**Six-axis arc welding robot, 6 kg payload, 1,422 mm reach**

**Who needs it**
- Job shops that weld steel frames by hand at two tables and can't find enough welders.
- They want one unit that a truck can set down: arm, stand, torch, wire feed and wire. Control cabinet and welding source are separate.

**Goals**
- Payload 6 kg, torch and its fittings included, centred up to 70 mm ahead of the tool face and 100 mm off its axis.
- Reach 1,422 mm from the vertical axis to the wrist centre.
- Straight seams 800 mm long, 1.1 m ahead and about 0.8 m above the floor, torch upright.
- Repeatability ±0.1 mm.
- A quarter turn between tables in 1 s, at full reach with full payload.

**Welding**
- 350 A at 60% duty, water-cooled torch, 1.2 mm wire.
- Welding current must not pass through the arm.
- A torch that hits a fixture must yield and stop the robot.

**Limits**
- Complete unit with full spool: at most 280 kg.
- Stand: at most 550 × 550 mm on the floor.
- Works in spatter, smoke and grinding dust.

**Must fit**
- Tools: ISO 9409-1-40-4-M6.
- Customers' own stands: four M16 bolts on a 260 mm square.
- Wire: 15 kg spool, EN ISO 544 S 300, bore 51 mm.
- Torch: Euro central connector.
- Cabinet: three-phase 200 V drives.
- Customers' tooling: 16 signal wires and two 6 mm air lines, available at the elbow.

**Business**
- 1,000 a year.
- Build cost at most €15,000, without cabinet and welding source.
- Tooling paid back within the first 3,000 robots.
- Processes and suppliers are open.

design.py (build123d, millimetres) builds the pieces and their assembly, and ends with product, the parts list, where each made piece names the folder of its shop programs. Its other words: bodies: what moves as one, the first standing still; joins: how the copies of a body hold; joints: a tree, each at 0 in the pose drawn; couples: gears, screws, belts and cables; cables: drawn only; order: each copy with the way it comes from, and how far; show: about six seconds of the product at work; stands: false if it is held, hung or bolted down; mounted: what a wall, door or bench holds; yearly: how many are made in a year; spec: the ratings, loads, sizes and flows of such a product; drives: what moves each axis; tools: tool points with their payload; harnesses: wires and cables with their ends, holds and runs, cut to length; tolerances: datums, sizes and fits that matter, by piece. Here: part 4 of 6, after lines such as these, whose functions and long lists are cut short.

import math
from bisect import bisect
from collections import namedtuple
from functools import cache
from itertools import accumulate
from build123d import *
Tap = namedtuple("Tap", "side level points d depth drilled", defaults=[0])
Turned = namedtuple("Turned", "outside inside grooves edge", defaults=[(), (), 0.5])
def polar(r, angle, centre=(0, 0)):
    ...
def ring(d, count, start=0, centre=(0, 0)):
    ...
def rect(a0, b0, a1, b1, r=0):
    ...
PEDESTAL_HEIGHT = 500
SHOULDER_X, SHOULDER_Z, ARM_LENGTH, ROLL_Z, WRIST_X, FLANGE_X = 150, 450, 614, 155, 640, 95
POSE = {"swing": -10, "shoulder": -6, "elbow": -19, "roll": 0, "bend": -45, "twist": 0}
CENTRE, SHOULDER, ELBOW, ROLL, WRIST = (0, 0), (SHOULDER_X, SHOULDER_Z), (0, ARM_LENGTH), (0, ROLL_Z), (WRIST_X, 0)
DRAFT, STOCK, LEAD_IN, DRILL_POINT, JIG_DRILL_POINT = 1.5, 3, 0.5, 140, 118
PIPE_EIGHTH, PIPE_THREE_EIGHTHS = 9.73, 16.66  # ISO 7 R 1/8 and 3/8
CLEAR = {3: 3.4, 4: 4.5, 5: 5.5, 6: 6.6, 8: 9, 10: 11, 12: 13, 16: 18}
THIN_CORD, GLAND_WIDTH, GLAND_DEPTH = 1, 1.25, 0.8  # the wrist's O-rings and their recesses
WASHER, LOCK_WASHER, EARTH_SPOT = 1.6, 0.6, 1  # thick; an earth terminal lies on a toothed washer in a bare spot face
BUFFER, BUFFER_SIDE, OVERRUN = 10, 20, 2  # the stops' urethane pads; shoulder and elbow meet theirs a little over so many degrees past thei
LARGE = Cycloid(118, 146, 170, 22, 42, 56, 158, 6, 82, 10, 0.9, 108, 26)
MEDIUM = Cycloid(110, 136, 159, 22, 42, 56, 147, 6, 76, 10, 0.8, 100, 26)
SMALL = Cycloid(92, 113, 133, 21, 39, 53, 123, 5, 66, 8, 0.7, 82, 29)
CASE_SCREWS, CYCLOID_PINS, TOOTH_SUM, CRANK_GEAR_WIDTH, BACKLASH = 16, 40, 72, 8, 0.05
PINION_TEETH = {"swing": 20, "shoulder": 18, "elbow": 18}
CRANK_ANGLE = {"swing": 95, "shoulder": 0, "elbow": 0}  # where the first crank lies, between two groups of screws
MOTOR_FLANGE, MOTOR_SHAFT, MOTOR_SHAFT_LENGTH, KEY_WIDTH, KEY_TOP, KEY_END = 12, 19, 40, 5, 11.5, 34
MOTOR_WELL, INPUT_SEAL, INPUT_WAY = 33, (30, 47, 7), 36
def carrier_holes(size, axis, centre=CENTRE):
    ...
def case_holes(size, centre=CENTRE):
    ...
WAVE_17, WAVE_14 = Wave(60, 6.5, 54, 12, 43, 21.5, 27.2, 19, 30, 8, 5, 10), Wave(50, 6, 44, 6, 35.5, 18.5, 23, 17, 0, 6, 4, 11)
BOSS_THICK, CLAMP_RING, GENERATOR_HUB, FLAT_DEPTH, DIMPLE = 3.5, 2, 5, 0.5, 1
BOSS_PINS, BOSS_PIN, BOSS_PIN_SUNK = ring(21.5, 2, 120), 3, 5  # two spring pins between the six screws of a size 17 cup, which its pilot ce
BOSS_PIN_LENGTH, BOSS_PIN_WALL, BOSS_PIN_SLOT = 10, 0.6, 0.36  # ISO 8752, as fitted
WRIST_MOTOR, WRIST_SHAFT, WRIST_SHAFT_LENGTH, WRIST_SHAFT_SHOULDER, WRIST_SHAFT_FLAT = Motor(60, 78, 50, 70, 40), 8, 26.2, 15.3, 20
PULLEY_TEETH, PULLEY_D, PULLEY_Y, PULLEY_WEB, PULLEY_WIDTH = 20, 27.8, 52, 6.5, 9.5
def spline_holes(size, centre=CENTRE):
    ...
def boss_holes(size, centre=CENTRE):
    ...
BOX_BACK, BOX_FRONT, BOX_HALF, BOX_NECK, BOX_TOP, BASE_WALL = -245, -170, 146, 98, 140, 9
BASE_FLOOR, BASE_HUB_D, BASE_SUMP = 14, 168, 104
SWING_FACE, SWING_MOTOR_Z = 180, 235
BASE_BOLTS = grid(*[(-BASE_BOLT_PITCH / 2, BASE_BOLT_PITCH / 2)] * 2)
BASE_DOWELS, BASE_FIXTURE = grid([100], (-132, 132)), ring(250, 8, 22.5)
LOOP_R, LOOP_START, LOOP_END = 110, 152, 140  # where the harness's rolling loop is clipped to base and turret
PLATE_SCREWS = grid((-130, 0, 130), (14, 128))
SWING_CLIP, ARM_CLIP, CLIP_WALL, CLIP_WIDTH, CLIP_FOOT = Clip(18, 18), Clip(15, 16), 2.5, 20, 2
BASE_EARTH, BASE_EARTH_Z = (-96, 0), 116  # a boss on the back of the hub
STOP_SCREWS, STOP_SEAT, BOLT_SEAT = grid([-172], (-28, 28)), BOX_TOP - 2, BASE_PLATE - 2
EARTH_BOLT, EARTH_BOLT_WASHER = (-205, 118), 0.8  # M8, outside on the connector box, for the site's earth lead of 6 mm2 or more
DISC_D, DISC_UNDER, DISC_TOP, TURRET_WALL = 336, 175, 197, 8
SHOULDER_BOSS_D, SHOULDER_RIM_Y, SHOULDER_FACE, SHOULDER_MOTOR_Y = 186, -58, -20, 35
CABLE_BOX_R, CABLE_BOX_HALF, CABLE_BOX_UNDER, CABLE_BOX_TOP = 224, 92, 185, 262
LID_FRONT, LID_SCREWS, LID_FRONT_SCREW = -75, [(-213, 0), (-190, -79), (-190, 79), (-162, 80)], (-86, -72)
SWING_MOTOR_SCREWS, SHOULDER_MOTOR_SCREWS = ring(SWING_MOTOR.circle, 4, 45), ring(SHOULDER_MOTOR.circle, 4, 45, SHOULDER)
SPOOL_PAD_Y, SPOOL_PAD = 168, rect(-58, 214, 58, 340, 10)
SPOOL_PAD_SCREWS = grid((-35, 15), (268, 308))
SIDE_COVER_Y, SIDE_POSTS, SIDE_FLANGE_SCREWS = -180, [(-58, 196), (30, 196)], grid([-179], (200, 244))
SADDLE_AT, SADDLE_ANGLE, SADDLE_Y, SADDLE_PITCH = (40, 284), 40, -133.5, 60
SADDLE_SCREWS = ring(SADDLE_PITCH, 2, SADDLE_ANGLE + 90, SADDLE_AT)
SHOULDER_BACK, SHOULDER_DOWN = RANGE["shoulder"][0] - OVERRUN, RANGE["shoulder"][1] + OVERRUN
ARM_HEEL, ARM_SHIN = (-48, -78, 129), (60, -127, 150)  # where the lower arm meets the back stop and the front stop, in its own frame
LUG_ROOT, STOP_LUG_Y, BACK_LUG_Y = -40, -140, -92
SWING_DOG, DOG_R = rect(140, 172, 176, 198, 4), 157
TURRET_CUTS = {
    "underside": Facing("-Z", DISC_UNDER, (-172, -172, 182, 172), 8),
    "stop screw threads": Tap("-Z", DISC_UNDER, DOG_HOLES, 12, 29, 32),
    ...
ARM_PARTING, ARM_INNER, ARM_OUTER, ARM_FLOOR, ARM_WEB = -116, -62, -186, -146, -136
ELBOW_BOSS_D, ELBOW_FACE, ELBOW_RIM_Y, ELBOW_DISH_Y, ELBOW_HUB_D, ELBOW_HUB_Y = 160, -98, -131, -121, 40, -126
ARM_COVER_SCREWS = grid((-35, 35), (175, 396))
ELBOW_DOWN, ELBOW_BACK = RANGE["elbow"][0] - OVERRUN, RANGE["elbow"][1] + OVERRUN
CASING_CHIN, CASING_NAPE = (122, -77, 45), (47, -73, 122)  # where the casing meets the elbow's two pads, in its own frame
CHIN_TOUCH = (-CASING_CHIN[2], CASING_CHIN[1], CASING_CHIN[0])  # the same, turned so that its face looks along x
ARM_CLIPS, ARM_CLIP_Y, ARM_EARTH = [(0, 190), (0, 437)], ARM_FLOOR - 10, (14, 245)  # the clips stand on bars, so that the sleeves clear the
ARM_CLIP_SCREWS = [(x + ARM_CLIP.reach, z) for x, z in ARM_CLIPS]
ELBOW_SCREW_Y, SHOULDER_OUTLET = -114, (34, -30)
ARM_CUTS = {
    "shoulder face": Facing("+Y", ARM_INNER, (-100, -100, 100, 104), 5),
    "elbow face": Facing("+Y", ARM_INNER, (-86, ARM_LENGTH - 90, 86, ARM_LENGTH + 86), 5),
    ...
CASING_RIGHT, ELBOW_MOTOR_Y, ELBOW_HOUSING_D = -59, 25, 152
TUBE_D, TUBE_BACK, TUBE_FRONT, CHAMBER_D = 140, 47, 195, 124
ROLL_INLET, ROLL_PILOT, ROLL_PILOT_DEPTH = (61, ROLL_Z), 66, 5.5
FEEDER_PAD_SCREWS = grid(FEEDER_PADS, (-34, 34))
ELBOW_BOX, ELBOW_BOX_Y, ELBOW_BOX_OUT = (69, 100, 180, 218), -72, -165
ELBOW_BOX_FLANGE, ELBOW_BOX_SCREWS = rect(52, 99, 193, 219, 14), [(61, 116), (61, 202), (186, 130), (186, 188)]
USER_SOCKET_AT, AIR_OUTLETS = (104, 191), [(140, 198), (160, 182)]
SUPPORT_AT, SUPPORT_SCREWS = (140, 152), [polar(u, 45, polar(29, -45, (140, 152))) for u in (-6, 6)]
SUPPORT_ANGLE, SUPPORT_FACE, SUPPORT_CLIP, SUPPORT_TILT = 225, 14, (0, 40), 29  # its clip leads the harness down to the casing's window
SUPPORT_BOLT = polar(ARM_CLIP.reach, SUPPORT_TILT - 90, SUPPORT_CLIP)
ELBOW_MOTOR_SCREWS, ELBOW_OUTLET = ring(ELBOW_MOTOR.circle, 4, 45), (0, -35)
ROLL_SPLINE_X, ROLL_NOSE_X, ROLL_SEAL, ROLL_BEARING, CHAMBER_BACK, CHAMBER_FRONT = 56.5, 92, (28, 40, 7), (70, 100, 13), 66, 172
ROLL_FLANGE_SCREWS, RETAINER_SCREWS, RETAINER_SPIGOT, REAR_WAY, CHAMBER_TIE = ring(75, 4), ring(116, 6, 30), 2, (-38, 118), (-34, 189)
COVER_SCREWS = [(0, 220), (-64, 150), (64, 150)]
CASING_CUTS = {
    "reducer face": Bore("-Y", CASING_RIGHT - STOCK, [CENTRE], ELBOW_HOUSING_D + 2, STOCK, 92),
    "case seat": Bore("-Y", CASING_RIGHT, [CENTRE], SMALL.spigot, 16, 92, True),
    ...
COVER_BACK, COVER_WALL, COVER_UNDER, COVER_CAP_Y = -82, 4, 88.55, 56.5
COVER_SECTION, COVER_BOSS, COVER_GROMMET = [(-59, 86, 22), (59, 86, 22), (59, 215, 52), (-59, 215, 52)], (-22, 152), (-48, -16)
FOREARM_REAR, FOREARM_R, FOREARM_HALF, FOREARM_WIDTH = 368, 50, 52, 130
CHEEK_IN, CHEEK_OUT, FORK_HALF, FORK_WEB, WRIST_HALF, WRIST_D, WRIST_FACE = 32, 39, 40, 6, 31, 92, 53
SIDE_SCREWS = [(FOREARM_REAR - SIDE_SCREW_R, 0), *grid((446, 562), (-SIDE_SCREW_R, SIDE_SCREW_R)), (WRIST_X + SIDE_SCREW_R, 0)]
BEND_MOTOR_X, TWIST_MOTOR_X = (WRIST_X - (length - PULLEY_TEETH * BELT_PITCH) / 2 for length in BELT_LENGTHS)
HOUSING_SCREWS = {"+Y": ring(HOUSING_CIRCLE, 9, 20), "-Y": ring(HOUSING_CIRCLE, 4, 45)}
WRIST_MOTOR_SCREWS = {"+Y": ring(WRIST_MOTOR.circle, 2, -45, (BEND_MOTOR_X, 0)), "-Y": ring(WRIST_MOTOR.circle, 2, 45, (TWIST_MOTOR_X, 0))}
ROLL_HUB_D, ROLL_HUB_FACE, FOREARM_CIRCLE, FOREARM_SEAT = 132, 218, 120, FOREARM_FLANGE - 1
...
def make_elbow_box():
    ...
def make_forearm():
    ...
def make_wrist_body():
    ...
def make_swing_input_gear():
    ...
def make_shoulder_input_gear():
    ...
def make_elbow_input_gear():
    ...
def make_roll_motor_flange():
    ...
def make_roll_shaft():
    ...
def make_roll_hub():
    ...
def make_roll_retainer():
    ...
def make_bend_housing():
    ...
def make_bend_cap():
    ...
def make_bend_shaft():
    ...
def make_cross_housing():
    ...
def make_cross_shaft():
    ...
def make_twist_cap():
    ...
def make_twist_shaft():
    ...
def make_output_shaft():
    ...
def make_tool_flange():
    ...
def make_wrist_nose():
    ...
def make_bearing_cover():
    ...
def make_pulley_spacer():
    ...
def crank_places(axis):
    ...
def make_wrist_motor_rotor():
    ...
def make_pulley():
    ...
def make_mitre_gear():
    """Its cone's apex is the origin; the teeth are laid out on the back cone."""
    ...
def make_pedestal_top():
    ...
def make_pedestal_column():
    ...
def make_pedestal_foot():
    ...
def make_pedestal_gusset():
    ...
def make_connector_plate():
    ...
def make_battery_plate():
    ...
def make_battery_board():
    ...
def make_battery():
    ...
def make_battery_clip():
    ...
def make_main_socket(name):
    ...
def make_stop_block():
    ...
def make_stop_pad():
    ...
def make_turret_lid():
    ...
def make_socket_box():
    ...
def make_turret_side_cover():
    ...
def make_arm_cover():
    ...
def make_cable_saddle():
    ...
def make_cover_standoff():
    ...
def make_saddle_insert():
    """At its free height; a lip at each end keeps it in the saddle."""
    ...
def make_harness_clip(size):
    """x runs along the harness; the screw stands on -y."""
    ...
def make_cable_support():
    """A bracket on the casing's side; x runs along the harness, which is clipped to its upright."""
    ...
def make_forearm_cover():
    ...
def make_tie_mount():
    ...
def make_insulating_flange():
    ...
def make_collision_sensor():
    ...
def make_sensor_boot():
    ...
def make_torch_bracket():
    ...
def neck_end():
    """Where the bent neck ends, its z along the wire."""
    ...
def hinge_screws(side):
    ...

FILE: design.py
def make_wire_drive():
    """Foot, feed plate with wire guides and sprung pressure arm, worm gear and motor."""
    (y, z), floor = WIRE_LINE, FEEDER_FLOOR + SHEET
    axle = (DRIVE_X, z - FEED_ROLL / 2 - 0.6)
    with BuildPart() as drive:
        pad("Z", floor, floor + 6, rect(DRIVE_X - 68, y + 8, DRIVE_X + 54, 24, 5))
        pad("Y", y + 8, y + 15, rect(DRIVE_X - 56, floor + 2, DRIVE_X + 56, z + 56, 8))
        for x, out, half in ((-56, 8, 9), (28, 14, 12)):
            pad("Y", y + 8, y - out, rect(DRIVE_X + x, z - half, DRIVE_X + x + 28, z + half, 2))
        pad("Y", y + 8, y - 6, disc(30, (DRIVE_X, z + 15.6)))
        pad("Y", y - 6, y - 11, stadium(DRIVE_X - 44, DRIVE_X + 44, 7, z + 20))
        pad("Z", z + 8, z + 70, disc(16, (DRIVE_X + 42, y - 1)), 0, 3)
        pad("Y", y + 15, 0, disc(72, axle), 0, 5)
        pad("X", DRIVE_X + 10, DRIVE_X - 135, disc(58, (-22, z + 28)), 0, 5)
        turn(Turned((8, 10.04, 29.97, 20.5, 36.03), edge=0), spot("+Y", y, *axle), Mode.SUBTRACT)
        pocket("X", DRIVE_X - 56, DRIVE_X + 56, disc(2, WIRE_LINE))
        pocket("X", STEM_END - 1, DRIVE_X + 56, disc(SOCKET_STEM, WIRE_LINE))
        pocket("Y", y, y - 14, disc(6, STEM_SCREW))
        pierce("Z", floor, floor + 6, CLEAR[4], DRIVE_SCREWS)
    return drive.part


def make_gas_valve():
    with BuildPart() as valve:
        pad("Z", 0, 6, centred((20, 56), r=4))
        pad("Z", 6, 26, centred((26, 22), r=2))
        pad("Z", 26, 58, centred((28, 28), r=6), 0, 2)
        pad("X", -24, 24, disc(11, (0, 18)))
        pocket("X", -24, 24, disc(4, (0, 18)))
        pierce("Z", 0, 6, CLEAR[4], VALVE_SCREWS)
    return valve.part


def make_flow_meter():
    with BuildPart() as meter:
        pad("Z", 0, 24, centred((24, 82), r=3), 0, 2)
        for centre in FLOW_METER_PORTS:
            turn(Turned((-20, 8, -10, 12, 1), (-20, 4, 1)), Pos(*centre))
    return meter.part


def make_spool_bracket():
    t, (x0, x1) = SPOOL_BRACKET_THICK, SPOOL_BRACKET_X
    upright, low, span = across("Y", SPOOL_BRACKET_Y), SPOOL_BRACKET_UNDER + setback(t), SPOOL_BRACKET_Y - SPOOL_PAD_Y - 2 * setback(t)
    with BuildPart() as bracket:
        wall(upright, [(x0, low), (x1, low), (x1, 340, 40), (-20, 470, 12), (x0, 470, 12)], t)
        bottom = fold(upright, (x0, low), (x1, low), 90, t)
        wall(bottom, rect(0, 0, x1 - x0, span), t)
        wall(fold(bottom, (x1 - x0, span), (0, span), 90, t), [(0, 0), (x1 - x0, 0), (x1 - x0, 75, 8), (0, 75, 8)], t)
        pierce("Y", SPOOL_PAD_Y, SPOOL_PAD_Y + t, CLEAR[8], SPOOL_PAD_SCREWS)
        pierce("Y", SPOOL_BRACKET_Y, SPOOL_BRACKET_Y - t, HUB_STUD_HOLE, [SPOOL_AT, *SPOOL_PAD_SCREWS])  # the hub's stud, and ways for the driver
        machine(SPOOL_BRACKET_CUTS)
    return bracket.part


def make_spool_guard():
    r, t = GUARD_D / 2, GUARD_THICK
    with BuildPart() as guard:
        spun([(HUB_STUD_HOLE / 2, 0), (r, 0, GUARD_CORNER + t), (r, GUARD_DEEP),
              (r - t, GUARD_DEEP), (r - t, t, GUARD_CORNER), (HUB_STUD_HOLE / 2, t)])
    return guard.part


def make_guide_arm():
    """z runs out from the spool's axis; the end is bent over the coil."""
    t, half, out = GUIDE_THICK, GUIDE_WIDTH / 2, SPOOL_Y + SPOOL_WIDTH / 2
    back, top = SPOOL_BRACKET_Y - SPOOL_BRACKET_THICK, GUIDE_REACH - setback(t)
    with BuildPart() as arm:
        wall(across("Y", back), [(-half, 24, 6), (half, 24, 6), (half, top), (-half, top)], t)
        wall(fold(across("Y", back), (half, top), (-half, top), -90, t),
             [(0, 0), (GUIDE_WIDTH, 0), (GUIDE_WIDTH, out - back + 18, 10), (0, out - back + 18, 10)], t)
        pierce("Y", back, back - t, CLEAR[6], [(0, math.dist(p, SPOOL_AT)) for p in GUIDE_SCREWS])
        pierce("Z", GUIDE_REACH, GUIDE_REACH - t, 20.5, [(0, out)])
    return arm.part

def make_spool_hub():
    with BuildPart() as hub:
        turn(SPOOL_HUB)
        pad("Z", 0, 16, disc(9.5, DRIVE_PIN), 0, 1)  # brings the brake's drag to the spool
    return hub.part


def make_hub_nut():
    with BuildPart() as nut:
        turn(HUB_NUT)
        pierce("Z", 0, HUB_NUT.outside[-1], 20, ring(HUB_NUT.outside[1] + 6, 6))  # flutes for the fingers
    return nut.part


def make_spool():
    r, core, w = SPOOL_D / 2, SPOOL_CORE / 2, SPOOL_WIDTH
    with BuildPart() as spool:
        spun([(SPOOL_BORE / 2, 0), (30, 0), (30, w / 2 - 2), (core - 4, w / 2 - 2), (core - 4, 0),
              (r, 0), (r, 6), (core, 6), (core, w - 6), (r, w - 6), (r, w), (r - 4, w), (r - 4, w - 3),
              (core, w - 3), (core, w), (core - 4, w), (core - 4, w / 2 + 2), (30, w / 2 + 2), (30, w), (SPOOL_BORE / 2, w)])
        pad("Z", 0, w / 2, disc(16, DRIVE_PIN))
        pierce("Z", 0, 30, 10, [DRIVE_PIN])
        for inner, outer, count, deep in ((core - 2, r - 2, 48, 4), (28, core - 2, 8, w / 2)):
            with BuildSketch(across("Z", w - 0.3)):
                with PolarLocations((inner + outer) / 2, count):
                    Rectangle(outer - inner, 2.5)
            extrude(amount=-deep)
    return spool.part


# ======== Where everything goes, in the order of assembly

BASE = Pos(0, 0, PEDESTAL_HEIGHT) * Rot(0, 0, -90)
TURRET = BASE * Rot(0, 0, POSE["swing"])
ARM = TURRET * Pos(SHOULDER_X, 0, SHOULDER_Z) * Rot(0, POSE["shoulder"], 0)
CASING = ARM * Pos(0, 0, ARM_LENGTH) * Rot(0, -POSE["elbow"], 0)
FEEDER = CASING * Pos(0, 0, ROLL_Z)
FOREARM = FEEDER * Rot(POSE["roll"], 0, 0)
HAND = FOREARM * Pos(WRIST_X, 0, 0) * Rot(0, -POSE["bend"], 0)
FLANGE = HAND * Rot(POSE["twist"], 0, 0)
TOOL = FLANGE * Pos(FLANGE_X, 0, 0)
ALONG_X = spot("+X", 0)
LEFT_CHEEK, RIGHT_CHEEK = FOREARM * spot("+Y", 0, *WRIST), FOREARM * spot("-Y", 0, *WRIST)
CROSS = HAND * spot("-Y", 0) * Rot(0, 0, 180 / MITRE_TEETH)
CARRIERS = {"swing": TURRET * spot("-Z", SWING_FACE) * Rot(0, 0, -CRANK_ANGLE["swing"]), "shoulder": TURRET * spot("-Y", SHOULDER_FACE, *SHOULDER),
            "elbow": ARM * spot("+Y", ELBOW_FACE, *ELBOW)}
CASES = {"swing": BASE * spot("-Z", SWING_FACE), "shoulder": ARM * spot("-Y", SHOULDER_FACE), "elbow": CASING * spot("+Y", ELBOW_FACE)}
CARRIER_ON, CASE_ON = {"swing": "turret", "shoulder": "turret", "elbow": "lower arm"}, {"swing": "base", "shoulder": "lower arm", "elbow": "casing"}
MOTOR_ON = {"swing": "turret", "shoulder": "turret", "elbow": "casing", "roll": "casing", "bend": "forearm", "twist": "forearm"}
MOTORS = {"swing": TURRET * spot("-Z", SWING_MOTOR_Z),
          "shoulder": TURRET * spot("-Y", SHOULDER_MOTOR_Y, *SHOULDER), "elbow": CASING * spot("-Y", ELBOW_MOTOR_Y),
          "roll": FEEDER * spot("+X", ROLL_MOTOR_X), "bend": FOREARM * spot("+Y", CHEEK_IN, BEND_MOTOR_X),
          "twist": FOREARM * spot("-Y", -CHEEK_IN, TWIST_MOTOR_X) * Rot(0, 0, 180)}
ROTORS = {**MOTORS, "swing": MOTORS["swing"] * Rot(0, 0, -CRANK_ANGLE["swing"]), "elbow": ARM * spot("-Y", ELBOW_MOTOR_Y, *ELBOW)}
WAVES = {"roll": FEEDER * spot("-X", ROLL_SPLINE_X), "bend": LEFT_CHEEK * Pos(0, 0, BEND_SPLINE_Y), "twist": HAND * spot("-X", TWIST_SPLINE_X)}
PLATE_BACK = BOX_BACK - CONNECTOR_PLATE_THICK
SPOOL = TURRET * spot("+Y", SPOOL_Y, *SPOOL_AT)
GUIDE = TURRET * Pos(SPOOL_AT[0], 0, SPOOL_AT[1]) * Rot(0, -GUIDE_TILT, 0)
SADDLE = TURRET * spot("-Y", SADDLE_Y, *SADDLE_AT) * Rot(0, 0, SADDLE_ANGLE)
SUPPORT = CASING * spot("-Y", ELBOW_BOX_Y, *SUPPORT_AT) * Rot(0, 0, SUPPORT_ANGLE)
COVER_FLOOR = CASING * Pos(*COVER_GROMMET, COVER_UNDER) * Rot(0, DRAFT, 0)
FEED_AXLE = FEEDER * spot("+Y", WIRE_LINE[0], DRIVE_X, WIRE_LINE[1] - FEED_ROLL / 2 - 0.6)
DOOR_HINGE = FEEDER * Pos(0, HOOD_SPLIT, FEEDER_TOP)
NOZZLE = TOOL * neck_end()
PLACES, BODIES, JOINS = {}, {"base": []}, []


def at(frame, *xyz):
    return [round(v, 3) for v in (frame * Pos(*xyz)).position]


def toward(frame, direction):
    return [round(v, 6) for v in ((frame * Pos(way(direction) if isinstance(direction, str) else Vector(direction))).position - frame.position).normalized()]


def put(piece, body, frame, side, travel, places=(Location(),), join=None):
    """Places copies of a piece on a body, and gives the step that brings them in from one side of the frame. join: (to which copy, how)."""
    names = []
    for place in places:
        PLACES.setdefault(piece, []).append(frame * place)
        names.append(f"{piece}-{len(PLACES[piece])}")
    BODIES.setdefault(body, []).extend(names)
    JOINS.extend([name, *join] for name in names if join)
    return {"put": names, "from": toward(frame, side), "travel": travel}


def onto(piece, body, frame, side, level, points=(CENTRE,), travel=30, join=None):
    """Screws, washers, seals and the like, which stand on a face and come in along its normal."""
    length = piece.rpartition("x")[2]
    return put(piece, body, frame, side, int(length) + 2 if length.isdigit() else travel, [spot(side, level, *p) for p in points], join)


def lip_first(piece, body, frame, side, level, centre, seat):
    """A shaft seal that is pressed in from its dry side, so that the lip faces the grease. level: where its back lies."""
    return put(piece, body, frame, side, 50, [spot(opposite(side), level, *centre)], (seat, "press"))


def via(step, frame, *moves):
    """The same step by several straight moves in a frame, from its place outward."""
    return {"put": step["put"], "path": [[round(v * math.hypot(*move), 3) for v in toward(frame, move)] for move in moves]}


def together(*steps):
    return {**steps[0], "put": [name for step in steps for name in step["put"]]}


def group(name, frame, side, travel, steps):
    return [{"group": name, "steps": steps}, {"put": ["@" + name], "from": toward(frame, side), "travel": travel}]


def bearing(name, frame, side, level, outer, inner, travel=30):
    """Both rings of a bearing; outer and inner: (body, the copy that it is pressed to or None)."""
    return together(*(onto(f"{name} {part} ring", body, frame, side, level, travel=travel, join=seat and (seat, "press"))
                      for part, (body, seat) in (("outer", outer), ("inner", inner))))


def reducer(axis):
    name, size, frame = axis.capitalize(), GEAR_SIZE[axis], CARRIERS[axis]
    pinion, wheel = PINION_TEETH[axis], TOOTH_SUM - PINION_TEETH[axis]
    cranks = [put(f"{name} reducer crank", f"{axis} crank {k + 1}", frame, "+Z", 0,
                  [Pos(*centre) * Rot(0, 0, 120 * k * (1 + pinion / wheel) + 180 + 180 / wheel)])
              for k, centre in enumerate(crank_places(axis))]
    return [together(put(f"{name} reducer case", CASE_ON[axis], CASES[axis], "-Z", 80),
                     put(f"{name} reducer carrier", CARRIER_ON[axis], frame, "-Z", 80), *cranks),
            onto(f"{name} case O-ring", CASE_ON[axis], frame, "+Z", size.flange_to + 7),
            onto(f"{name} carrier O-ring", CARRIER_ON[axis], frame, "-Z", 0.8)]


def servo(axis, screw):
    name, rotor = axis.capitalize(), f"{axis} rotor"
    return group(f"{axis} motor", MOTORS[axis], "-Z", GEAR_END[axis] + 10, [
        together(put(f"{name} motor", MOTOR_ON[axis], MOTORS[axis], "-Z", 50), put(f"{name} motor rotor", rotor, ROTORS[axis], "-Z", 50)),
        put(f"{name} input gear", rotor, ROTORS[axis], "+Z", 40),
        onto("Sealing ring", rotor, ROTORS[axis], "+Z", GEAR_END[axis], travel=6),  # keeps the grease out of the gear's bore, which leads to the motor
        onto(screw, rotor, ROTORS[axis], "+Z", GEAR_END[axis] + 1)])


def wrist_motor(axis, travel):
    return together(put("Wrist motor", MOTOR_ON[axis], MOTORS[axis], "-Z", travel),
                    put("Wrist motor rotor", f"{axis} rotor", MOTORS[axis], "-Z", travel))


def generator(axis, size, body, sunk=DIMPLE):
    return [put(f"{axis.capitalize()} wave generator", body, WAVES[axis], "-Z", 40),
            onto("Set screw M3x5", body, WAVES[axis], "+X", size.bore / 2 - sunk + 5, [(0, -GENERATOR_HUB / 2)])]


def shaft_end(body, frame, side, level):
    return [onto("Washer M4", body, frame, side, level, travel=6), onto("Button screw M4x8", body, frame, side, level + 0.8 * int(side[0] + "1"))]


def pulley(body, frame, level):
    return [onto("Pulley", body, frame, "+Z", level), *shaft_end(body, frame, "+Z", level + PULLEY_WEB)]


def opposite(side):
    return "+-"[side[0] == "+"] + side[1]


def in_panel(fittings, body, frame, side, level, thick):
    """Each fitting from outside, and its nut from inside."""
    return [step for name, points in fittings.items() for step in (
        onto(name, body, frame, side, level, points, 60),
        onto(f"Panel nut M{FITTINGS[name][3]}", body, frame, opposite(side),
             level - thick * int(side[0] + "1"), points, 2 - FITTINGS[name][5].outside[0]))]


def earth_stud(body, frame, side, level, place, screw):
    """A toothed washer on the bare face, and the screw that clamps a ring terminal on it."""
    return [onto("Toothed washer", body, frame, side, level, [place], 6),
            onto(screw, body, frame, side, level + (LOCK_WASHER + 1) * int(side[0] + "1"), [place])]


def harness_clip(body, frame, side, level, angle):
    up = int(side[0] + "1")
    return [put("Harness clip", body, frame, side, 30, [spot(side, level, *polar(LOOP_R, angle)) * Rot(0, 0, 90 + up * angle)]),
            onto("Screw M6x12", body, frame, side, level + up * CLIP_FOOT, [polar(LOOP_R + SWING_CLIP.reach, angle)])]


def stop_pad(body, copy, frame, touch, sense, root):
    """A pad on a lug's face, which falls back by the draft from y = root. frame: the other link's, when it meets the pad."""
    (x, y, z), side = touch, "-X" if sense > 0 else "+X"
    face = frame * Pos(x + sense * BUFFER, root, z) * Rot(0, 0, -sense * math.copysign(DRAFT, y - root))
    return onto("Stop pad", body, face, side, 0, [(y - root, 0)], 12, (copy, "glue"))


def boss_pins(body, frame, side, level, seat):
    """The slots lie along the pitch circle, so the pins are stiff against the torque and give across it. The cup's screws draw it down on them."""
    floor = level - BOSS_PIN_SUNK * int(side[0] + "1")
    places = [Plane(point(side, floor, *p), point(side, 0, *p), way(side)).location for p in BOSS_PINS]
    return put("Spring pin 3x10", body, frame, side, BOSS_PIN_LENGTH + 2, places, (seat, "press"))


EARTH_POINTS = {"earth": ("base", BASE, "+X", BOX_BACK - LOCK_WASHER, EARTH_STUD, "Screw M5x6"),
                "base_earth": ("base", BASE, "+Z", BASE_EARTH_Z, BASE_EARTH, "Screw M5x10"),
                "arm_earth": ("lower arm", ARM, "-Y", ARM_FLOOR + EARTH_SPOT, ARM_EARTH, "Screw M5x10")}
EARTH_STUDS = {name: earth_stud(*where) for name, where in EARTH_POINTS.items()}
# The aluminium castings are A356-T6. Screws in them are tightened to 1.2 N m (M3), 2.8 (M4), 6 (M5), 10 (M6) and 24 (M8).
# Cap screws are class 12.9 and all screws of the arm go in with thread locker. Carrier faces with their screws, grease plugs,
# both faces of the wrist nose and the rims of the forearm covers get liquid gasket, which is not drawn
ORDER = [
    # Pedestal, MAG fillet welds; the four M20 floor anchors belong to the site
    onto("Pedestal foot", "base", BASE, "+Z", -PEDESTAL_HEIGHT),
    put("Pedestal column", "base", BASE, "+Z", 50, join=("Pedestal foot-1", "weld")),
    put("Pedestal gusset", "base", BASE, "+Z", 480,
        [Rot(0, 0, 90 * k) * Pos(COLUMN / 2, 0, PEDESTAL_PLATE - PEDESTAL_HEIGHT) for k in range(4)], ("Pedestal column-1", "weld")),
    put("Pedestal top", "base", BASE, "+Z", 50, join=("Pedestal column-1", "weld")),
    onto("Dowel 16x36", "base", BASE, "+Z", -PEDESTAL_PLATE, BASE_DOWELS, join=("Pedestal top-1", "press")),
    # Swing axis
    put("Base", "base", BASE, "+Z", 50),
    onto("Washer M16", "base", BASE, "+Z", BOLT_SEAT, BASE_BOLTS),
    onto("Screw M16x40", "base", BASE, "+Z", BOLT_SEAT + 3, BASE_BOLTS),
    *harness_clip("base", BASE, "+Z", BASE_FLOOR, LOOP_START),
    put("Stop block", "base", BASE, "+Z", 50),
    onto("Screw M12x25", "base", BASE, "+Z", STOP_FOOT_TOP, STOP_SCREWS),
    *(onto("Stop pad", "base", BASE, side, y * STOP_TONGUE / 2, [(-160, STOP_BLOCK_Z[1] - BUFFER_SIDE / 2)], join=("Stop block-1", "glue"))
      for side, y in (("+Y", 1), ("-Y", -1))),
    *EARTH_STUDS["base_earth"],
    onto("Earth washer", "base", BASE, "+Z", STOP_SEAT, [EARTH_BOLT]),
    onto("Washer M8", "base", BASE, "+Z", STOP_SEAT + EARTH_BOLT_WASHER, [EARTH_BOLT]),
    onto("Screw M8x20", "base", BASE, "+Z", STOP_SEAT + EARTH_BOLT_WASHER + WASHER, [EARTH_BOLT]),
    *group("swing reducer", BASE, "+Z", 80, reducer("swing")),
    onto("Screw M6x30", "base", CASES["swing"], "-Z", MEDIUM.flange_from, case_holes(MEDIUM)),
    *group("turret", TURRET, "+Z", 60, [
        put("Turret", "turret", TURRET, "+Z", 50),
        onto("Screw M12x20", "turret", TURRET, "-Z", DISC_UNDER, [(DOG_R, 0)]),  # the stop screw
        onto("Input seal", "turret", TURRET, "-Z", SWING_FACE + 13, join=("Turret-1", "press")),
        *harness_clip("turret", TURRET, "-Z", DISC_UNDER, LOOP_END),
        *(stop_pad("turret", "Turret-1", TURRET * Pos(SHOULDER_X, 0, SHOULDER_Z) * Rot(0, angle, 0), *where)
          for angle, *where in ((SHOULDER_BACK, ARM_HEEL, -1, LUG_ROOT), (SHOULDER_DOWN, ARM_SHIN, 1, LUG_ROOT)))]),
    onto("Screw M10x35", "turret", TURRET, "+Z", SWING_MOTOR_Z - MOTOR_WELL, carrier_holes(MEDIUM, "swing")),
    *servo("swing", "Screw M5x90"),
    onto("Screw M8x25", "turret", TURRET, "+Z", SWING_MOTOR_Z + MOTOR_FLANGE, SWING_MOTOR_SCREWS),
    # Shoulder
    lip_first("Input seal", "turret", TURRET, "+Y", SHOULDER_MOTOR_Y - MOTOR_WELL, SHOULDER, "Turret-1"),
    *group("lower arm", ARM, "-Y", 60, [
        *reducer("shoulder"),
        put("Lower arm", "lower arm", ARM, "-Y", 50),
        onto("Screw M6x35", "lower arm", CASES["shoulder"], "-Z", LARGE.flange_from, case_holes(LARGE)),
        *EARTH_STUDS["arm_earth"],
        *(stop_pad("lower arm", "Lower arm-1", ARM * Pos(0, 0, ARM_LENGTH) * Rot(0, -angle, 0), touch, sense, ARM_PARTING)
          for angle, touch, sense in ((ELBOW_DOWN - 90, CHIN_TOUCH, 1), (ELBOW_BACK, CASING_NAPE, -1)))]),
    onto("Screw M10x35", "turret", TURRET, "+Y", SHOULDER_MOTOR_Y - MOTOR_WELL, carrier_holes(LARGE, "shoulder", SHOULDER)),
    *servo("shoulder", "Screw M5x90"),
    onto("Screw M8x25", "turret", TURRET, "+Y", SHOULDER_MOTOR_Y + MOTOR_FLANGE, SHOULDER_MOTOR_SCREWS),
    # Elbow
    *group("casing", CASING, "+Y", 60, [
        *reducer("elbow"),
        put("Elbow casing", "casing", CASING, "+Y", 50),
        onto("Screw M5x30", "casing", CASES["elbow"], "-Z", SMALL.flange_from, case_holes(SMALL)),
        lip_first("Input seal", "casing", CASING, "+Y", ELBOW_MOTOR_Y - MOTOR_WELL, CENTRE, "Elbow casing-1")]),
    onto("Washer M8", "lower arm", ARM, "-Y", ELBOW_SCREW_Y, carrier_holes(SMALL, "elbow", ELBOW)),  # washers on aluminium are 300 HV
    onto("Screw M8x30", "lower arm", ARM, "-Y", ELBOW_SCREW_Y - WASHER, carrier_holes(SMALL, "elbow", ELBOW)),
    *servo("elbow", "Screw M5x40"),
    onto("Screw M8x25", "casing", CASING, "+Y", ELBOW_MOTOR_Y + MOTOR_FLANGE, ELBOW_MOTOR_SCREWS),
    *(onto("Grease plug", body, frame, cut.side, cut.level, cut.points)
      for body, frame, cuts in (("turret", TURRET, TURRET_CUTS), ("lower arm", ARM, ARM_CUTS), ("casing", CASING, CASING_CUTS))
      for cut in cuts.values() if isinstance(cut, Tap) and cut.d == PIPE_EIGHTH),
    # Roll unit. Grease goes in at the casing's left side, through the teeth, and out of the motor flange
    via(put("Tapped tie mount", "casing", CASING, "+X", 20, [spot("+X", CHAMBER_BACK, *CHAMBER_TIE) * Rot(0, 0, 45)]), CASING, (40, 0, 0), (0, -120, 0)),
    onto("Screw M4x25", "casing", CASING, "-X", TUBE_BACK, [CHAMBER_TIE]),
    onto("Roll seal", "casing", FEEDER, "-X", ROLL_SPLINE_X + 23.5 + ROLL_SEAL[2], travel=50, join=("Elbow casing-1", "press")),
    *group("roll hub", FEEDER, "+X", 130, [
        put("Roll hub", "forearm", FOREARM * ALONG_X, "+Z", 30),
        onto("Dowel 6x12", "forearm", FOREARM, "+X", ROLL_HUB_FACE - 7.5, [FOREARM_DOWEL], join=("Roll hub-1", "press")),
        *group("retainer", FEEDER, "-X", 30, [put("Roll retainer", "casing", FEEDER * ALONG_X, "-Z", 30),
                                              lip_first("Hub seal", "casing", FEEDER, "+X", RETAINER_FRONT, CENTRE, "Roll retainer-1")]),
        bearing("Roll bearing", FEEDER, "-X", ROLL_BEARING_FRONT, ("casing", "Elbow casing-1"), ("forearm", "Roll hub-1")),
        put("Roll shaft", "forearm", FOREARM * ALONG_X, "-Z", 30),
        boss_pins("forearm", FOREARM, "-X", ROLL_OUTPUT_X, "Roll shaft-1"),
        onto("Screw M4x20", "forearm", FOREARM, "-X", ROLL_BEARING_X - 8, ROLL_SHAFT_SCREWS)]),
    onto("Screw M4x16", "casing", FEEDER, "+X", RETAINER_FRONT - 5, RETAINER_SCREWS),
    onto("Set screw M6x6", "casing", FEEDER, "+Y", RETAINER_PORT_R, [(RETAINER_PORT_Z, 0)]),
    onto("Set screw M5x6", "casing", FEEDER, "-Y", -RETAINER_PORT_R, [(RETAINER_PORT_Z, 0)]),
    together(onto("Roll flexspline", "forearm", FOREARM, "-X", ROLL_SPLINE_X, travel=40),
             put("Roll circular spline", "casing", WAVES["roll"], "+Z", 40)),
    onto("Screw M5x12", "forearm", FOREARM, "-X", ROLL_OUTPUT_X - BOSS_THICK - CLAMP_RING, boss_holes(WAVE_17)),
    onto("Screw M3x12", "casing", WAVES["roll"], "+Z", WAVE_17.width, spline_holes(WAVE_17)),
    onto("Roll flange O-ring", "casing", FEEDER, "-X", TUBE_BACK + GLAND_DEPTH / 2),
    *group("roll motor", FEEDER, "-X", 40, [
        put("Roll motor flange", "casing", FEEDER * ALONG_X, "-Z", 20),
        lip_first("Motor seal", "casing", FEEDER, "-X", MOTOR_SEAL_X, CENTRE, "Roll motor flange-1"),
        wrist_motor("roll", 30),
        onto("Screw M4x16", "casing", FEEDER, "-X", ROLL_MOTOR_X - 9, ROLL_MOTOR_SCREWS),
        *generator("roll", WAVE_17, "roll rotor", FLAT_DEPTH),
        *shaft_end("roll rotor", FEEDER, "+X", ROLL_SPLINE_X + GENERATOR_HUB)]),
    onto("Screw M4x20", "casing", FEEDER, "-X", ROLL_MOTOR_X, ROLL_FLANGE_SCREWS),
    onto("Set screw M6x6", "casing", CASING, "+Y", TUBE_D / 2 - 1, [ROLL_INLET]),
    onto("Set screw M5x6", "casing", FEEDER * ALONG_X, "+Y", ROLL_OUTLET[1], [ROLL_OUTLET[::2]]),
    # Forearm and wrist
    put("Forearm", "forearm", FOREARM, "+X", 30),
    onto("Washer M6", "forearm", FOREARM, "+X", FOREARM_SEAT, FOREARM_SCREWS),
    onto("Screw M6x18", "forearm", FOREARM, "+X", FOREARM_SEAT + WASHER, FOREARM_SCREWS),
    *(step for level, place, slide, screw in ((NECK_TIE_Y, NECK_TIE, (50, 0, 0), "Screw M4x20"), (-CHEEK_IN, BAY_TIE, (-50, 0, -20), "Screw M4x12"))
      for step in (via(put("Tapped tie mount", "forearm", FOREARM, "+Y", 20, [spot("+Y", level, *place) * Rot(0, 0, 180)]), FOREARM, slide, (0, -60, 0)),
                   onto(screw, "forearm", FOREARM, "-Y", -CHEEK_OUT, [place]))),
    via(onto("Cable bush", "forearm", FOREARM, "+X", ROLL_BEARING_X - 8, [ROLL_CABLE_HOLE], join=("Roll shaft-1", "press")),
        FOREARM, (-40, 0, 0), (0, 0, 22), (0, -120, 0)),
    *group("wrist", HAND, "+X", 120, [
        put("Wrist body", "wrist", HAND, "+X", 30),
        onto("Set screw M6x6", "wrist", HAND, "-X", WRIST_PORT_X, WRIST_PORTS),
        boss_pins("wrist", HAND, "+Y", BEND_OUTPUT_Y, "Wrist body-1"),
        onto("Pilot spring", "wrist", HAND, "+Y", BEND_OUTPUT_Y - PILOT_BEARING[2] - PILOT_SPRING_ROOM),
        bearing("Bend bearing", HAND, "+Y", WRIST_HALF - BEND_BEARING[2], ("wrist", "Wrist body-1"), ("forearm", None)),
        bearing("Cross bearing", HAND, "-Y", CROSS_BEARING[2] - WRIST_HALF, ("wrist", "Wrist body-1"), ("forearm", None)),
        *group("twist cartridge", HAND, "+X", 60, [
            put("Wrist nose", "wrist", HAND * ALONG_X, "+Z", 30),
            onto("Set screw M6x6", "wrist", HAND * ALONG_X, "+Y", NOSE_SIDE / 2, [TWIST_INLET]),
            *group("tool flange", HAND, "+X", 30, [
                put("Tool flange", "tool", FLANGE * ALONG_X, "+Z", 30),
                onto("Dowel 6x12", "tool", TOOL, "+X", -5.5, [TOOL_PIN], join=("Tool flange-1", "press")),
                bearing("Twist bearing", HAND, "-X", TWIST_BEARING_FRONT, ("wrist", "Wrist nose-1"), ("tool", "Tool flange-1")),
                put("Output shaft", "tool", FLANGE * ALONG_X, "-Z", 20),
                onto("Screw M4x10", "tool", FLANGE, "-X", TWIST_OUTPUT_X + 4.2, FLANGE_SCREWS)]),
            together(onto("Twist flexspline", "tool", FLANGE, "-X", TWIST_SPLINE_X), put("Twist circular spline", "wrist", WAVES["twist"], "+Z", 30)),
            onto("Screw M4x12", "tool", FLANGE, "-X", TWIST_OUTPUT_X - BOSS_THICK - CLAMP_RING, boss_holes(WAVE_14)),
            *group("twist input", HAND, "-X", 30, [
                put("Twist cap", "wrist", HAND * ALONG_X, "-Z", 30),
                bearing("Twist input bearing", HAND, "+X", MITRE_BACK, ("wrist", "Twist cap-1"), ("twist shaft", "Twist shaft-1")),
                onto("Circlip 22", "wrist", HAND, "+X", TWIST_CLIP_X, join=("Twist cap-1", "snap")),
                put("Twist shaft", "twist shaft", HAND * ALONG_X, "+Z", 40),
                *generator("twist", WAVE_14, "twist shaft"),
                onto("Gear shim", "twist shaft", HAND, "-X", MITRE_BACK),
                put("Mitre gear", "twist shaft", HAND * ALONG_X, "-Z", 20),
                *shaft_end("twist shaft", HAND, "-X", MITRE_FRONT)]),
            onto("Button screw M3x14", "wrist", HAND, "-X", TWIST_CAP_X - 2, spline_holes(WAVE_14))]),
        onto("Screw M4x35", "wrist", HAND, "+X", NOSE_FRONT - 4.5, NOSE_SCREWS),
        put("Bearing cover", "wrist", HAND * ALONG_X, "+Z", 20),
        onto("Countersunk screw M4x16", "wrist", HAND, "+X", NOSE_COVER_FRONT, NOSE_COVER_SCREWS),
        lip_first("Flange seal", "wrist", HAND, "+X", NOSE_COVER_FRONT, CENTRE, "Bearing cover-1")]),
    put("Bend housing", "forearm", LEFT_CHEEK, "+Z", 40),
    onto("Screw M4x16", "forearm", LEFT_CHEEK, "+Z", 48, HOUSING_SCREWS["+Y"]),
    onto("Bend spline O-ring", "forearm", LEFT_CHEEK, "+Z", BEND_SPLINE_Y - GLAND_DEPTH / 2),
    together(onto("Bend flexspline", "wrist", HAND, "+Y", BEND_SPLINE_Y, travel=40), put("Bend circular spline", "forearm", WAVES["bend"], "+Z", 40)),
    onto("Screw M5x14", "wrist", HAND, "+Y", BEND_OUTPUT_Y + BOSS_THICK + CLAMP_RING, boss_holes(WAVE_17)),
    onto("Bend spline O-ring", "forearm", LEFT_CHEEK, "+Z", BEND_CAP_Y + GLAND_DEPTH / 2),
    *group("bend input", LEFT_CHEEK, "+Z", 50, [
        put("Bend cap", "forearm", LEFT_CHEEK, "+Z", 20),
        onto("Screw M4x5", "forearm", LEFT_CHEEK, "+Z", PULLEY_Y + 1, [BEND_INLET]),  # closes the grease inlet
        bearing("Bend input bearing", LEFT_CHEEK, "+Z", INPUT_BEARING_Y, ("forearm", "Bend cap-1"), ("bend shaft", "Bend shaft-1")),
        onto("Retaining ring 16", "forearm", LEFT_CHEEK, "+Z", PULLEY_Y, join=("Bend cap-1", "snap")),
        put("Bend shaft", "bend shaft", LEFT_CHEEK, "-Z", 20),
        *generator("bend", WAVE_17, "bend shaft"),
        bearing("Pilot bearing", HAND, "-Y", BEND_OUTPUT_Y, ("wrist", None), ("bend shaft", "Bend shaft-1")),
        *pulley("bend shaft", LEFT_CHEEK, PULLEY_Y)]),
    onto("Screw M3x16", "forearm", LEFT_CHEEK, "+Z", BEND_CAP_Y + BEND_CAP_THICK, spline_holes(WAVE_17)),

    *group("cross shaft", RIGHT_CHEEK, "+Z", 50, [
        put("Cross housing", "forearm", RIGHT_CHEEK, "+Z", 20),
        onto("Preload shim", "forearm", RIGHT_CHEEK, "-Z", WRIST_HALF + PRELOAD_SHIM[2]),
        *(bearing("Cross shaft bearing", RIGHT_CHEEK, "-Z", y + CROSS_SHAFT_BEARING[2],
                  ("forearm", "Cross housing-1"), ("cross shaft", "Cross shaft-1")) for y in CROSS_BEARINGS_Y[::-1]),
        onto("Circlip 28", "forearm", RIGHT_CHEEK, "-Z", CROSS_BEARINGS_Y[0], join=("Cross housing-1", "snap")),
        put("Cross shaft", "cross shaft", CROSS, "-Z", 50),
        onto("Nut ring", "cross shaft", CROSS, "+Z", CROSS_LIP),
        onto("Bearing nut", "cross shaft", CROSS, "+Z", CROSS_LIP + NUT_RING[2]),
        onto("Gear shim", "cross shaft", CROSS, "-Z", MITRE_BACK),
        put("Mitre gear", "cross shaft", CROSS, "-Z", 20),
        *shaft_end("cross shaft", CROSS, "-Z", MITRE_FRONT),
        *pulley("cross shaft", CROSS, PULLEY_Y)]),
    onto("Screw M4x12", "forearm", RIGHT_CHEEK, "+Z", 44, HOUSING_SCREWS["-Y"]),
    *(step for axis, side, y in (("bend", "+Y", 1), ("twist", "-Y", -1)) for step in (
        wrist_motor(axis, 120), onto("Motor washer", "forearm", FOREARM, side, y * CHEEK_OUT, WRIST_MOTOR_SCREWS[side]),
        onto("Screw M4x16", "forearm", FOREARM, side, y * (CHEEK_OUT + WASHER), WRIST_MOTOR_SCREWS[side]),
        put("Pulley spacer", f"{axis} rotor", MOTORS[axis], "+Z", 20), *pulley(f"{axis} rotor", MOTORS[axis], WRIST_SHAFT_FLAT),
        {**onto(f"{axis.capitalize()} belt", "forearm", FOREARM, side, y * PULLEY_Y), "in_place": "wound"})),  # endless: slipped on, then tensioned by sliding the motor in its slots
    # Harness fittings and covers
    put("Cable support", "casing", SUPPORT, "+Z", 30),
    onto("Screw M4x8", "casing", CASING, "-Y", ELBOW_BOX_Y - SHEET, SUPPORT_SCREWS),
    put("Saddle insert", "turret", SADDLE, "+Z", 50, join=("Cable saddle-1", "clamp")),
    put("Loop clip", "lower arm", ARM, "-Y", 50, [spot("-Y", ARM_CLIP_Y, *p) * Rot(0, 0, 90) for p in ARM_CLIPS]),
    put("Loop clip", "casing", SUPPORT, "+Z", 50, [spot("-Y", SUPPORT_FACE, *SUPPORT_CLIP) * Rot(0, 0, SUPPORT_TILT)]),
    onto("Screw M6x12", "lower arm", ARM, "-Y", ARM_CLIP_Y - CLIP_FOOT, ARM_CLIP_SCREWS),
    onto("Screw M6x12", "casing", SUPPORT, "-Y", SUPPORT_FACE - CLIP_FOOT, [SUPPORT_BOLT]),
    onto("Lock nut M6", "casing", SUPPORT, "+Y", SUPPORT_FACE + SHEET, [SUPPORT_BOLT], 12),
    put("Cable saddle", "turret", SADDLE, "+Z", 50),
    onto("Cover standoff", "turret", TURRET, "-Y", SADDLE_Y - SADDLE_THICK, SADDLE_SCREWS),
    *group("connector plate", BASE, "-X", 50, [
        put("Connector plate", "base", BASE, "-X", 20),
        *(step for name, (centre, pitch) in MAIN_SOCKETS.items() for step in (
            onto(name, "base", BASE, "-X", PLATE_BACK, [centre]),
            onto("Screw M4x8", "base", BASE, "-X", PLATE_BACK - 4, shifted(socket_screws(pitch), centre)))),
        *in_panel({"User socket": [BASE_USER_SOCKET], "Air inlet": AIR_INLETS}, "base", BASE, "-X", PLATE_BACK, CONNECTOR_PLATE_THICK),
        *EARTH_STUDS["earth"]]),
    onto("Screw M5x12", "base", BASE, "-X", PLATE_BACK, PLATE_SCREWS),
    *group("battery plate", BASE, "-X", 40, [
        put("Battery plate", "base", BASE, "-X", 20),
        onto("Standoff", "base", BASE, "+X", PLATE_BACK, shifted(BOARD_HOLES, BOARD_AT)),
        onto("Battery clip", "base", BASE, "+X", PLATE_BACK, [BATTERY_AT]),
        onto("Button screw M3x6", "base", BASE, "-X", PLATE_BACK - BATTERY_PLATE_THICK, shifted(BOARD_HOLES, BOARD_AT)),
        onto("Button screw M3x8", "base", BASE, "-X", PLATE_BACK - BATTERY_PLATE_THICK, shifted(BATTERY_SCREWS, BATTERY_AT)),
        put("Battery", "base", BASE, "+Y", 50, [spot("+X", PLATE_BACK, *BATTERY_AT)], ("Battery clip-1", "clamp")),
        onto("Battery board", "base", BASE, "+X", PLATE_BACK + STANDOFF, [BOARD_AT]),
        onto("Button screw M3x6", "base", BASE, "+X", PLATE_BACK + STANDOFF + BOARD_THICK, shifted(BOARD_HOLES, BOARD_AT))]),
    onto("Screw M4x6", "base", BASE, "-X", PLATE_BACK - BATTERY_PLATE_THICK, BATTERY_PLATE_SCREWS),
    *group("turret side cover", TURRET, "-Y", 100, [
        put("Turret side cover", "turret", TURRET, "-Y", 20),
        onto("Clinch nut M4", "turret", TURRET, "-Z", CABLE_BOX_TOP - SHEET, WING_SCREWS, 10, ("Turret side cover-1", "press")),
        onto("Side plug", "turret", TURRET, "-Y", SIDE_COVER_Y - SHEET, [SIDE_PLUG_AT], join=("Turret side cover-1", "snap"))]),
    onto("Screw M5x10", "turret", TURRET, "-Y", SIDE_COVER_Y - SHEET, SIDE_POSTS + SADDLE_SCREWS),
    onto("Screw M5x10", "turret", TURRET, "-Y", -CABLE_BOX_HALF - SHEET, SIDE_FLANGE_SCREWS),
    *group("turret lid", TURRET, "+Z", 60, [
        put("Turret lid", "turret", TURRET, "+Z", 20),
        put("Socket box", "turret", TURRET, "+Z", 20),
        onto("Button screw M4x10", "turret", TURRET, "-Z", CABLE_BOX_TOP, SOCKET_BOX_SCREWS),
        onto("User socket", "turret", TURRET, "-Y", SOCKET_BOX_FACE[1], [SOCKET_BOX_FACE[::2]])]),
    onto("Screw M5x12", "turret", TURRET, "+Z", LID_TOP, [*LID_SCREWS, LID_FRONT_SCREW]),
    onto("Screw M4x10", "turret", TURRET, "+Z", LID_TOP, WING_SCREWS),
    onto("Grommet", "turret", TURRET, "+Z", LID_TOP, [LID_GROMMET], join=("Turret lid-1", "snap")),
    put("Arm cover", "lower arm", ARM, "-Y", 30),
    onto("Screw M5x10", "lower arm", ARM, "-Y", ARM_OUTER - SHEET, ARM_COVER_SCREWS),
    *group("elbow box", CASING, "-Y", 70, [put("Elbow box", "casing", CASING, "-Y", 20),
                                           *in_panel({"User socket": [USER_SOCKET_AT], "Air outlet": AIR_OUTLETS},
                                                     "casing", CASING, "-Y", ELBOW_BOX_OUT, COVER_WALL)]),
    onto("Screw M4x12", "casing", CASING, "-Y", ELBOW_BOX_Y - 5, ELBOW_BOX_SCREWS),
    *group("motor cover", CASING, "-X", 130, [put("Motor cover", "casing", CASING, "-X", 20),
                                              onto("Cover cap", "casing", CASING, "+Y", COVER_CAP_Y, [COVER_BOSS], join=("Motor cover-1", "snap"))]),
    onto("Screw M4x10", "casing", CASING, "-X", TUBE_BACK - COVER_WALL, COVER_SCREWS),
    via(put("Slot strip", "casing", COVER_FLOOR, "-Z", 8, join=("Motor cover-1", "snap")), COVER_FLOOR, (0, 0, -7), (-130, 0, 0)),
    via(onto("Small grommet", "casing", COVER_FLOOR, "-Z", 0, join=("Motor cover-1", "snap")), COVER_FLOOR, (0, 0, -8), (-60, 0, 0)),
    *(step for side, y in (("+Y", 1), ("-Y", -1)) for step in (onto("Forearm cover", "forearm", FOREARM, side, y * FOREARM_HALF),
                                                               onto("Screw M5x12", "forearm", FOREARM, side,
                                                                    y * (FOREARM_HALF + SIDE_COVER_RIM), SIDE_SCREWS))),
    # Torch
    put("Insulating flange", "tool", TOOL * ALONG_X, "+Z", 20),
    onto("Washer M6", "tool", TOOL, "+X", INSULATOR_FRONT - 9, TOOL_SCREWS),
    onto("Screw M6x14", "tool", TOOL, "+X", INSULATOR_FRONT - 9 + 1.6, TOOL_SCREWS),
    put("Collision sensor", "tool", TOOL * ALONG_X, "+Z", 20),
    onto("Screw M5x40", "tool", TOOL, "+X", SENSOR_FRONT - 10, SENSOR_SCREWS),
    put("Sensor boot", "tool", TOOL * ALONG_X, "+Z", 40, join=("Collision sensor-1", "press")),
    put("Torch bracket", "tool", TOOL, "+X", 20),
    onto("Screw M5x25", "tool", TOOL, "+X", 100, BRACKET_SCREWS),
    onto("Dowel 6x12", "tool", TOOL, "+Z", TORCH_Z - TORCH_SEAT / 2 - 8, [TORCH_DOWEL], join=("Torch bracket-1", "press")),
    put("Torch body", "tool", TOOL, "+Z", 50, [spot("+X", 0, 0, TORCH_Z)], ("Torch bracket-1", "clamp")),
    put("Torch clamp", "tool", TOOL, "+Z", 40),
    onto("Screw M5x35", "tool", TOOL, "+Z", TORCH_Z + CLAMP_CAP, CLAMP_SCREWS),
    put("Torch neck", "tool", TOOL, "+X", 40, join=("Torch body-1", "clamp")),  # its key enters the body's keyway, and the collet nut draws it onto the water ports
    *(put(piece, "tool", NOZZLE, "+Z", 80) for piece in ("Neck cap", "Gas diffuser", "Contact tip", "Gas nozzle")),
    # Wire feeder
    put("Feeder plate", "casing", FEEDER, "+Z", 20),
    onto("Washer M8", "casing", FEEDER, "+Z", FEEDER_SCREW_SEAT, FEEDER_PAD_SCREWS),
    onto("Screw M8x25", "casing", FEEDER, "+Z", FEEDER_SCREW_SEAT + WASHER, FEEDER_PAD_SCREWS),
    put("Feeder insulator", "casing", FEEDER, "+Z", 20),
    onto("Flange screw M6x16", "casing", FEEDER, "+Z", FEEDER_FLOOR - 6, INSULATOR_SCREWS),
    *group("feeder chassis", FEEDER, "+Z", 20, [
        put("Feeder chassis", "casing", FEEDER, "+Z", 20),
        via(onto("Clinch nut M4", "casing", FEEDER, "-Z", FEEDER_TOP - HOOD_SHEET - SHEET, HOOD_TOP_SCREWS, join=("Feeder chassis-1", "press")),
            FEEDER, (0, 0, -10), (0, -170, 0)),
        onto("Clinch nut M4", "casing", FEEDER, "-Y", FEEDER_LEFT - HOOD_SHEET - SHEET, HOOD_SIDE_SCREWS, 10, ("Feeder chassis-1", "press")),
        onto("Clinch nut M4", "casing", FEEDER, "-X", FEEDER_FRONT - SHEET, PANEL_SCREWS, 10, ("Feeder chassis-1", "press")),
        onto("Button screw M4x6", "casing", FEEDER, "+X", FEEDER_FRONT, PANEL_SCREWS)]),
    via(onto("Screw M5x12", "casing", FEEDER, "+Z", FEEDER_FLOOR + SHEET, CHASSIS_SCREWS), FEEDER, (0, 0, 200)),
    *in_panel(FRONT_FITTINGS, "casing", FEEDER, "+X", FEEDER_FRONT, SHEET),
    *in_panel(BACK_FITTINGS, "casing", FEEDER, "-X", FEEDER_BACK, SHEET),
    onto("Panel blank", "casing", FEEDER, "+X", FEEDER_FRONT, [METER_WINDOW_AT], join=("Feeder chassis-1", "snap")),
    onto("Flow meter", "casing", FEEDER, "+X", FEEDER_FRONT, [FLOW_METER_AT]),
    onto("Panel nut M12", "casing", FEEDER, "-X", FEEDER_FRONT - SHEET, shifted(FLOW_METER_PORTS, FLOW_METER_AT)),
    via(together(put("Wire drive", "casing", FEEDER, "+Z", 180), put("Feed roll", "feed roll", FEED_AXLE, "-Z", 30)), FEEDER, (-STEM_SEAT - 1, 0, 0), (0, 0, 180)),
    onto("Set screw M6x6", "casing", FEEDER, "-Y", WIRE_LINE[0] - (SOCKET_STEM - 0.1) / 2 - 6, [STEM_SCREW]),
    onto("Gas valve", "casing", FEEDER, "+Z", FEEDER_FLOOR + SHEET, [VALVE_AT], 180),
    onto("Screw M4x16", "casing", FEEDER, "+Z", FEEDER_FLOOR + SHEET + 6, UNIT_SCREWS),
    onto("Magnetic catch", "casing", FEEDER, "+Z", FEEDER_FLOOR + SHEET, [CATCH_AT]),
    onto("Screw M3x12", "casing", FEEDER, "+Z", FEEDER_FLOOR + SHEET + 3, shifted(CATCH_SCREWS, CATCH_AT)),
    *group("feeder hood", FEEDER, "+Z", 180, [
        put("Feeder hood", "casing", FEEDER, "+Z", 20),
        together(*(put(piece, body, DOOR_HINGE, "+Z", 20, [Pos(x, 0, 0) for x in HINGES_X])
                   for piece, body in (("Hinge leaf", "casing"), ("Door leaf", "feeder door")))),
        *group("feeder door", FEEDER, "-Y", 40, [
            put("Feeder door", "feeder door", FEEDER, "-Y", 40),
            onto("Door knob", "feeder door", FEEDER, "-Y", FEEDER_RIGHT, [DOOR_KNOB_AT]),
            onto("Button screw M4x8", "feeder door", FEEDER, "+Y", FEEDER_RIGHT + HOOD_SHEET, [DOOR_KNOB_AT])]),
        *(step for body, side in (("casing", 1), ("feeder door", -1))
          for step in (onto("Countersunk screw M4x12", body, FEEDER, "+Z", FEEDER_TOP + HINGE_THICK, hinge_screws(side)),
                                                                                  onto("Lock nut M4", body, FEEDER, "-Z",
                                                                                       FEEDER_TOP - HOOD_SHEET, hinge_screws(side))))]),
    onto("Button screw M4x6", "casing", FEEDER, "+Z", FEEDER_TOP, HOOD_TOP_SCREWS),
    onto("Button screw M4x6", "casing", FEEDER, "+Y", FEEDER_LEFT, HOOD_SIDE_SCREWS),
    onto("Torch plug", "casing", FEEDER, "+X", FEEDER_FRONT, [WIRE_LINE]),
    *(onto("Hose clamp", "casing", FEEDER, "+X", FEEDER_FRONT + x, [WIRE_LINE], 50, ("Torch plug-1", "crimp")) for x in PLUG_BANDS),
    # Spool holder
    put("Spool bracket", "turret", TURRET, "+Y", 20),
    onto("Screw M8x20", "turret", TURRET, "+Y", SPOOL_PAD_Y + SPOOL_BRACKET_THICK, SPOOL_PAD_SCREWS),
    put("Guide arm", "turret", GUIDE, "+Z", 70),
    onto("Screw M6x12", "turret", TURRET, "-Y", SPOOL_BRACKET_Y - SPOOL_BRACKET_THICK - GUIDE_THICK, GUIDE_SCREWS),
    *in_panel({"Conduit coupling": [(0, SPOOL_Y + SPOOL_WIDTH / 2)]}, "turret", GUIDE, "+Z", GUIDE_REACH, GUIDE_THICK),
    onto("Spool guard", "turret", TURRET, "+Y", SPOOL_BRACKET_Y, [SPOOL_AT]),
    together(put("Hub spindle", "turret", SPOOL, "+Z", 40), put("Spool hub", "spool", SPOOL, "+Z", 40)),
    onto("Lock nut M16", "turret", TURRET, "-Y", SPOOL_BRACKET_Y - SPOOL_BRACKET_THICK, [SPOOL_AT]),
    *group("spool", SPOOL, "+Z", 130,
           [put("Spool", "spool", SPOOL, "+Z", 20),
            {**put("Wire coil", "spool", SPOOL, "+Z", 20, [Pos(0, 0, 6)], ("Spool-1", "linked")), "in_place": "wound"}]),
    onto("Hub nut", "spool", SPOOL, "+Z", SPOOL_WIDTH),
]
JOINS += [[f"Pedestal gusset-{k}", "Pedestal foot-1", "weld"] for k in range(1, 5)]

if __name__ == "__main__":
    assembly = Compound(children=[
        PLACES["Pedestal foot"][0] * make_pedestal_foot(),  # Pedestal foot-1
        PLACES["Pedestal column"][0] * make_pedestal_column(),  # Pedestal column-1
        *(PLACES["Pedestal gusset"] * make_pedestal_gusset()),  # Pedestal gusset
        PLACES["Pedestal top"][0] * make_pedestal_top(),  # Pedestal top-1
        PLACES["Base"][0] * make_base(),  # Base-1
        *(PLACES["Tapped tie mount"] * make_tie_mount()),  # Tapped tie mount
        *(PLACES["Harness clip"] * make_harness_clip(SWING_CLIP)),  # Harness clip
        *(PLACES["Loop clip"] * make_harness_clip(ARM_CLIP)),  # Loop clip
        PLACES["Saddle insert"][0] * make_saddle_insert(),  # Saddle insert-1
        *(PLACES["Cover standoff"] * make_cover_standoff()),  # Cover standoff
        PLACES["Stop block"][0] * make_stop_block(),  # Stop block-1
        *(PLACES["Stop pad"] * make_stop_pad()),  # Stop pad
        PLACES["Turret"][0] * make_turret(),  # Turret-1
        PLACES["Swing input gear"][0] * make_swing_input_gear(),  # Swing input gear-1
        PLACES["Lower arm"][0] * make_lower_arm(),  # Lower arm-1
        PLACES["Shoulder input gear"][0] * make_shoulder_input_gear(),  # Shoulder input gear-1
        PLACES["Elbow casing"][0] * make_elbow_casing(),  # Elbow casing-1
        PLACES["Elbow input gear"][0] * make_elbow_input_gear(),  # Elbow input gear-1
        PLACES["Roll hub"][0] * make_roll_hub(),  # Roll hub-1
        PLACES["Roll retainer"][0] * make_roll_retainer(),  # Roll retainer-1
        PLACES["Roll shaft"][0] * make_roll_shaft(),  # Roll shaft-1
        PLACES["Roll motor flange"][0] * make_roll_motor_flange(),  # Roll motor flange-1
        *(PLACES["Wrist motor rotor"] * make_wrist_motor_rotor()),  # Wrist motor rotor
        PLACES["Forearm"][0] * make_forearm(),  # Forearm-1
        PLACES["Wrist body"][0] * make_wrist_body(),  # Wrist body-1
        PLACES["Wrist nose"][0] * make_wrist_nose(),  # Wrist nose-1
        PLACES["Tool flange"][0] * make_tool_flange(),  # Tool flange-1
        PLACES["Output shaft"][0] * make_output_shaft(),  # Output shaft-1
        PLACES["Twist cap"][0] * make_twist_cap(),  # Twist cap-1
        PLACES["Twist shaft"][0] * make_twist_shaft(),  # Twist shaft-1
        *(PLACES["Mitre gear"] * make_mitre_gear()),  # Mitre gear
        PLACES["Bearing cover"][0] * make_bearing_cover(),  # Bearing cover-1
        PLACES["Bend housing"][0] * make_bend_housing(),  # Bend housing-1
        PLACES["Bend cap"][0] * make_bend_cap(),  # Bend cap-1
        PLACES["Bend shaft"][0] * make_bend_shaft(),  # Bend shaft-1
        *(PLACES["Pulley"] * make_pulley()),  # Pulley
        *(PLACES["Pulley spacer"] * make_pulley_spacer()),  # Pulley spacer
        PLACES["Cross housing"][0] * make_cross_housing(),  # Cross housing-1
        PLACES["Cross shaft"][0] * make_cross_shaft(),  # Cross shaft-1
        PLACES["Cable support"][0] * make_cable_support(),  # Cable support-1
        PLACES["Cable saddle"][0] * make_cable_saddle(),  # Cable saddle-1
        PLACES["Connector plate"][0] * make_connector_plate(),  # Connector plate-1
        PLACES["Power socket"][0] * make_main_socket("Power socket"),  # Power socket-1
        PLACES["Main socket"][0] * make_main_socket("Main socket"),  # Main socket-1
        PLACES["Battery plate"][0] * make_battery_plate(),  # Battery plate-1
        PLACES["Battery clip"][0] * make_battery_clip(),  # Battery clip-1
        PLACES["Battery"][0] * make_battery(),  # Battery-1
        PLACES["Battery board"][0] * make_battery_board(),  # Battery board-1
        PLACES["Turret side cover"][0] * make_turret_side_cover(),  # Turret side cover-1
        PLACES["Turret lid"][0] * make_turret_lid(),  # Turret lid-1
        PLACES["Socket box"][0] * make_socket_box(),  # Socket box-1
        PLACES["Arm cover"][0] * make_arm_cover(),  # Arm cover-1
        PLACES["Elbow box"][0] * make_elbow_box(),  # Elbow box-1
        PLACES["Motor cover"][0] * make_motor_cover(),  # Motor cover-1
        *(PLACES["Forearm cover"] * make_forearm_cover()),  # Forearm cover
        PLACES["Insulating flange"][0] * make_insulating_flange(),  # Insulating flange-1
        PLACES["Collision sensor"][0] * make_collision_sensor(),  # Collision sensor-1
        PLACES["Sensor boot"][0] * make_sensor_boot(),  # Sensor boot-1
        PLACES["Torch bracket"][0] * make_torch_bracket(),  # Torch bracket-1
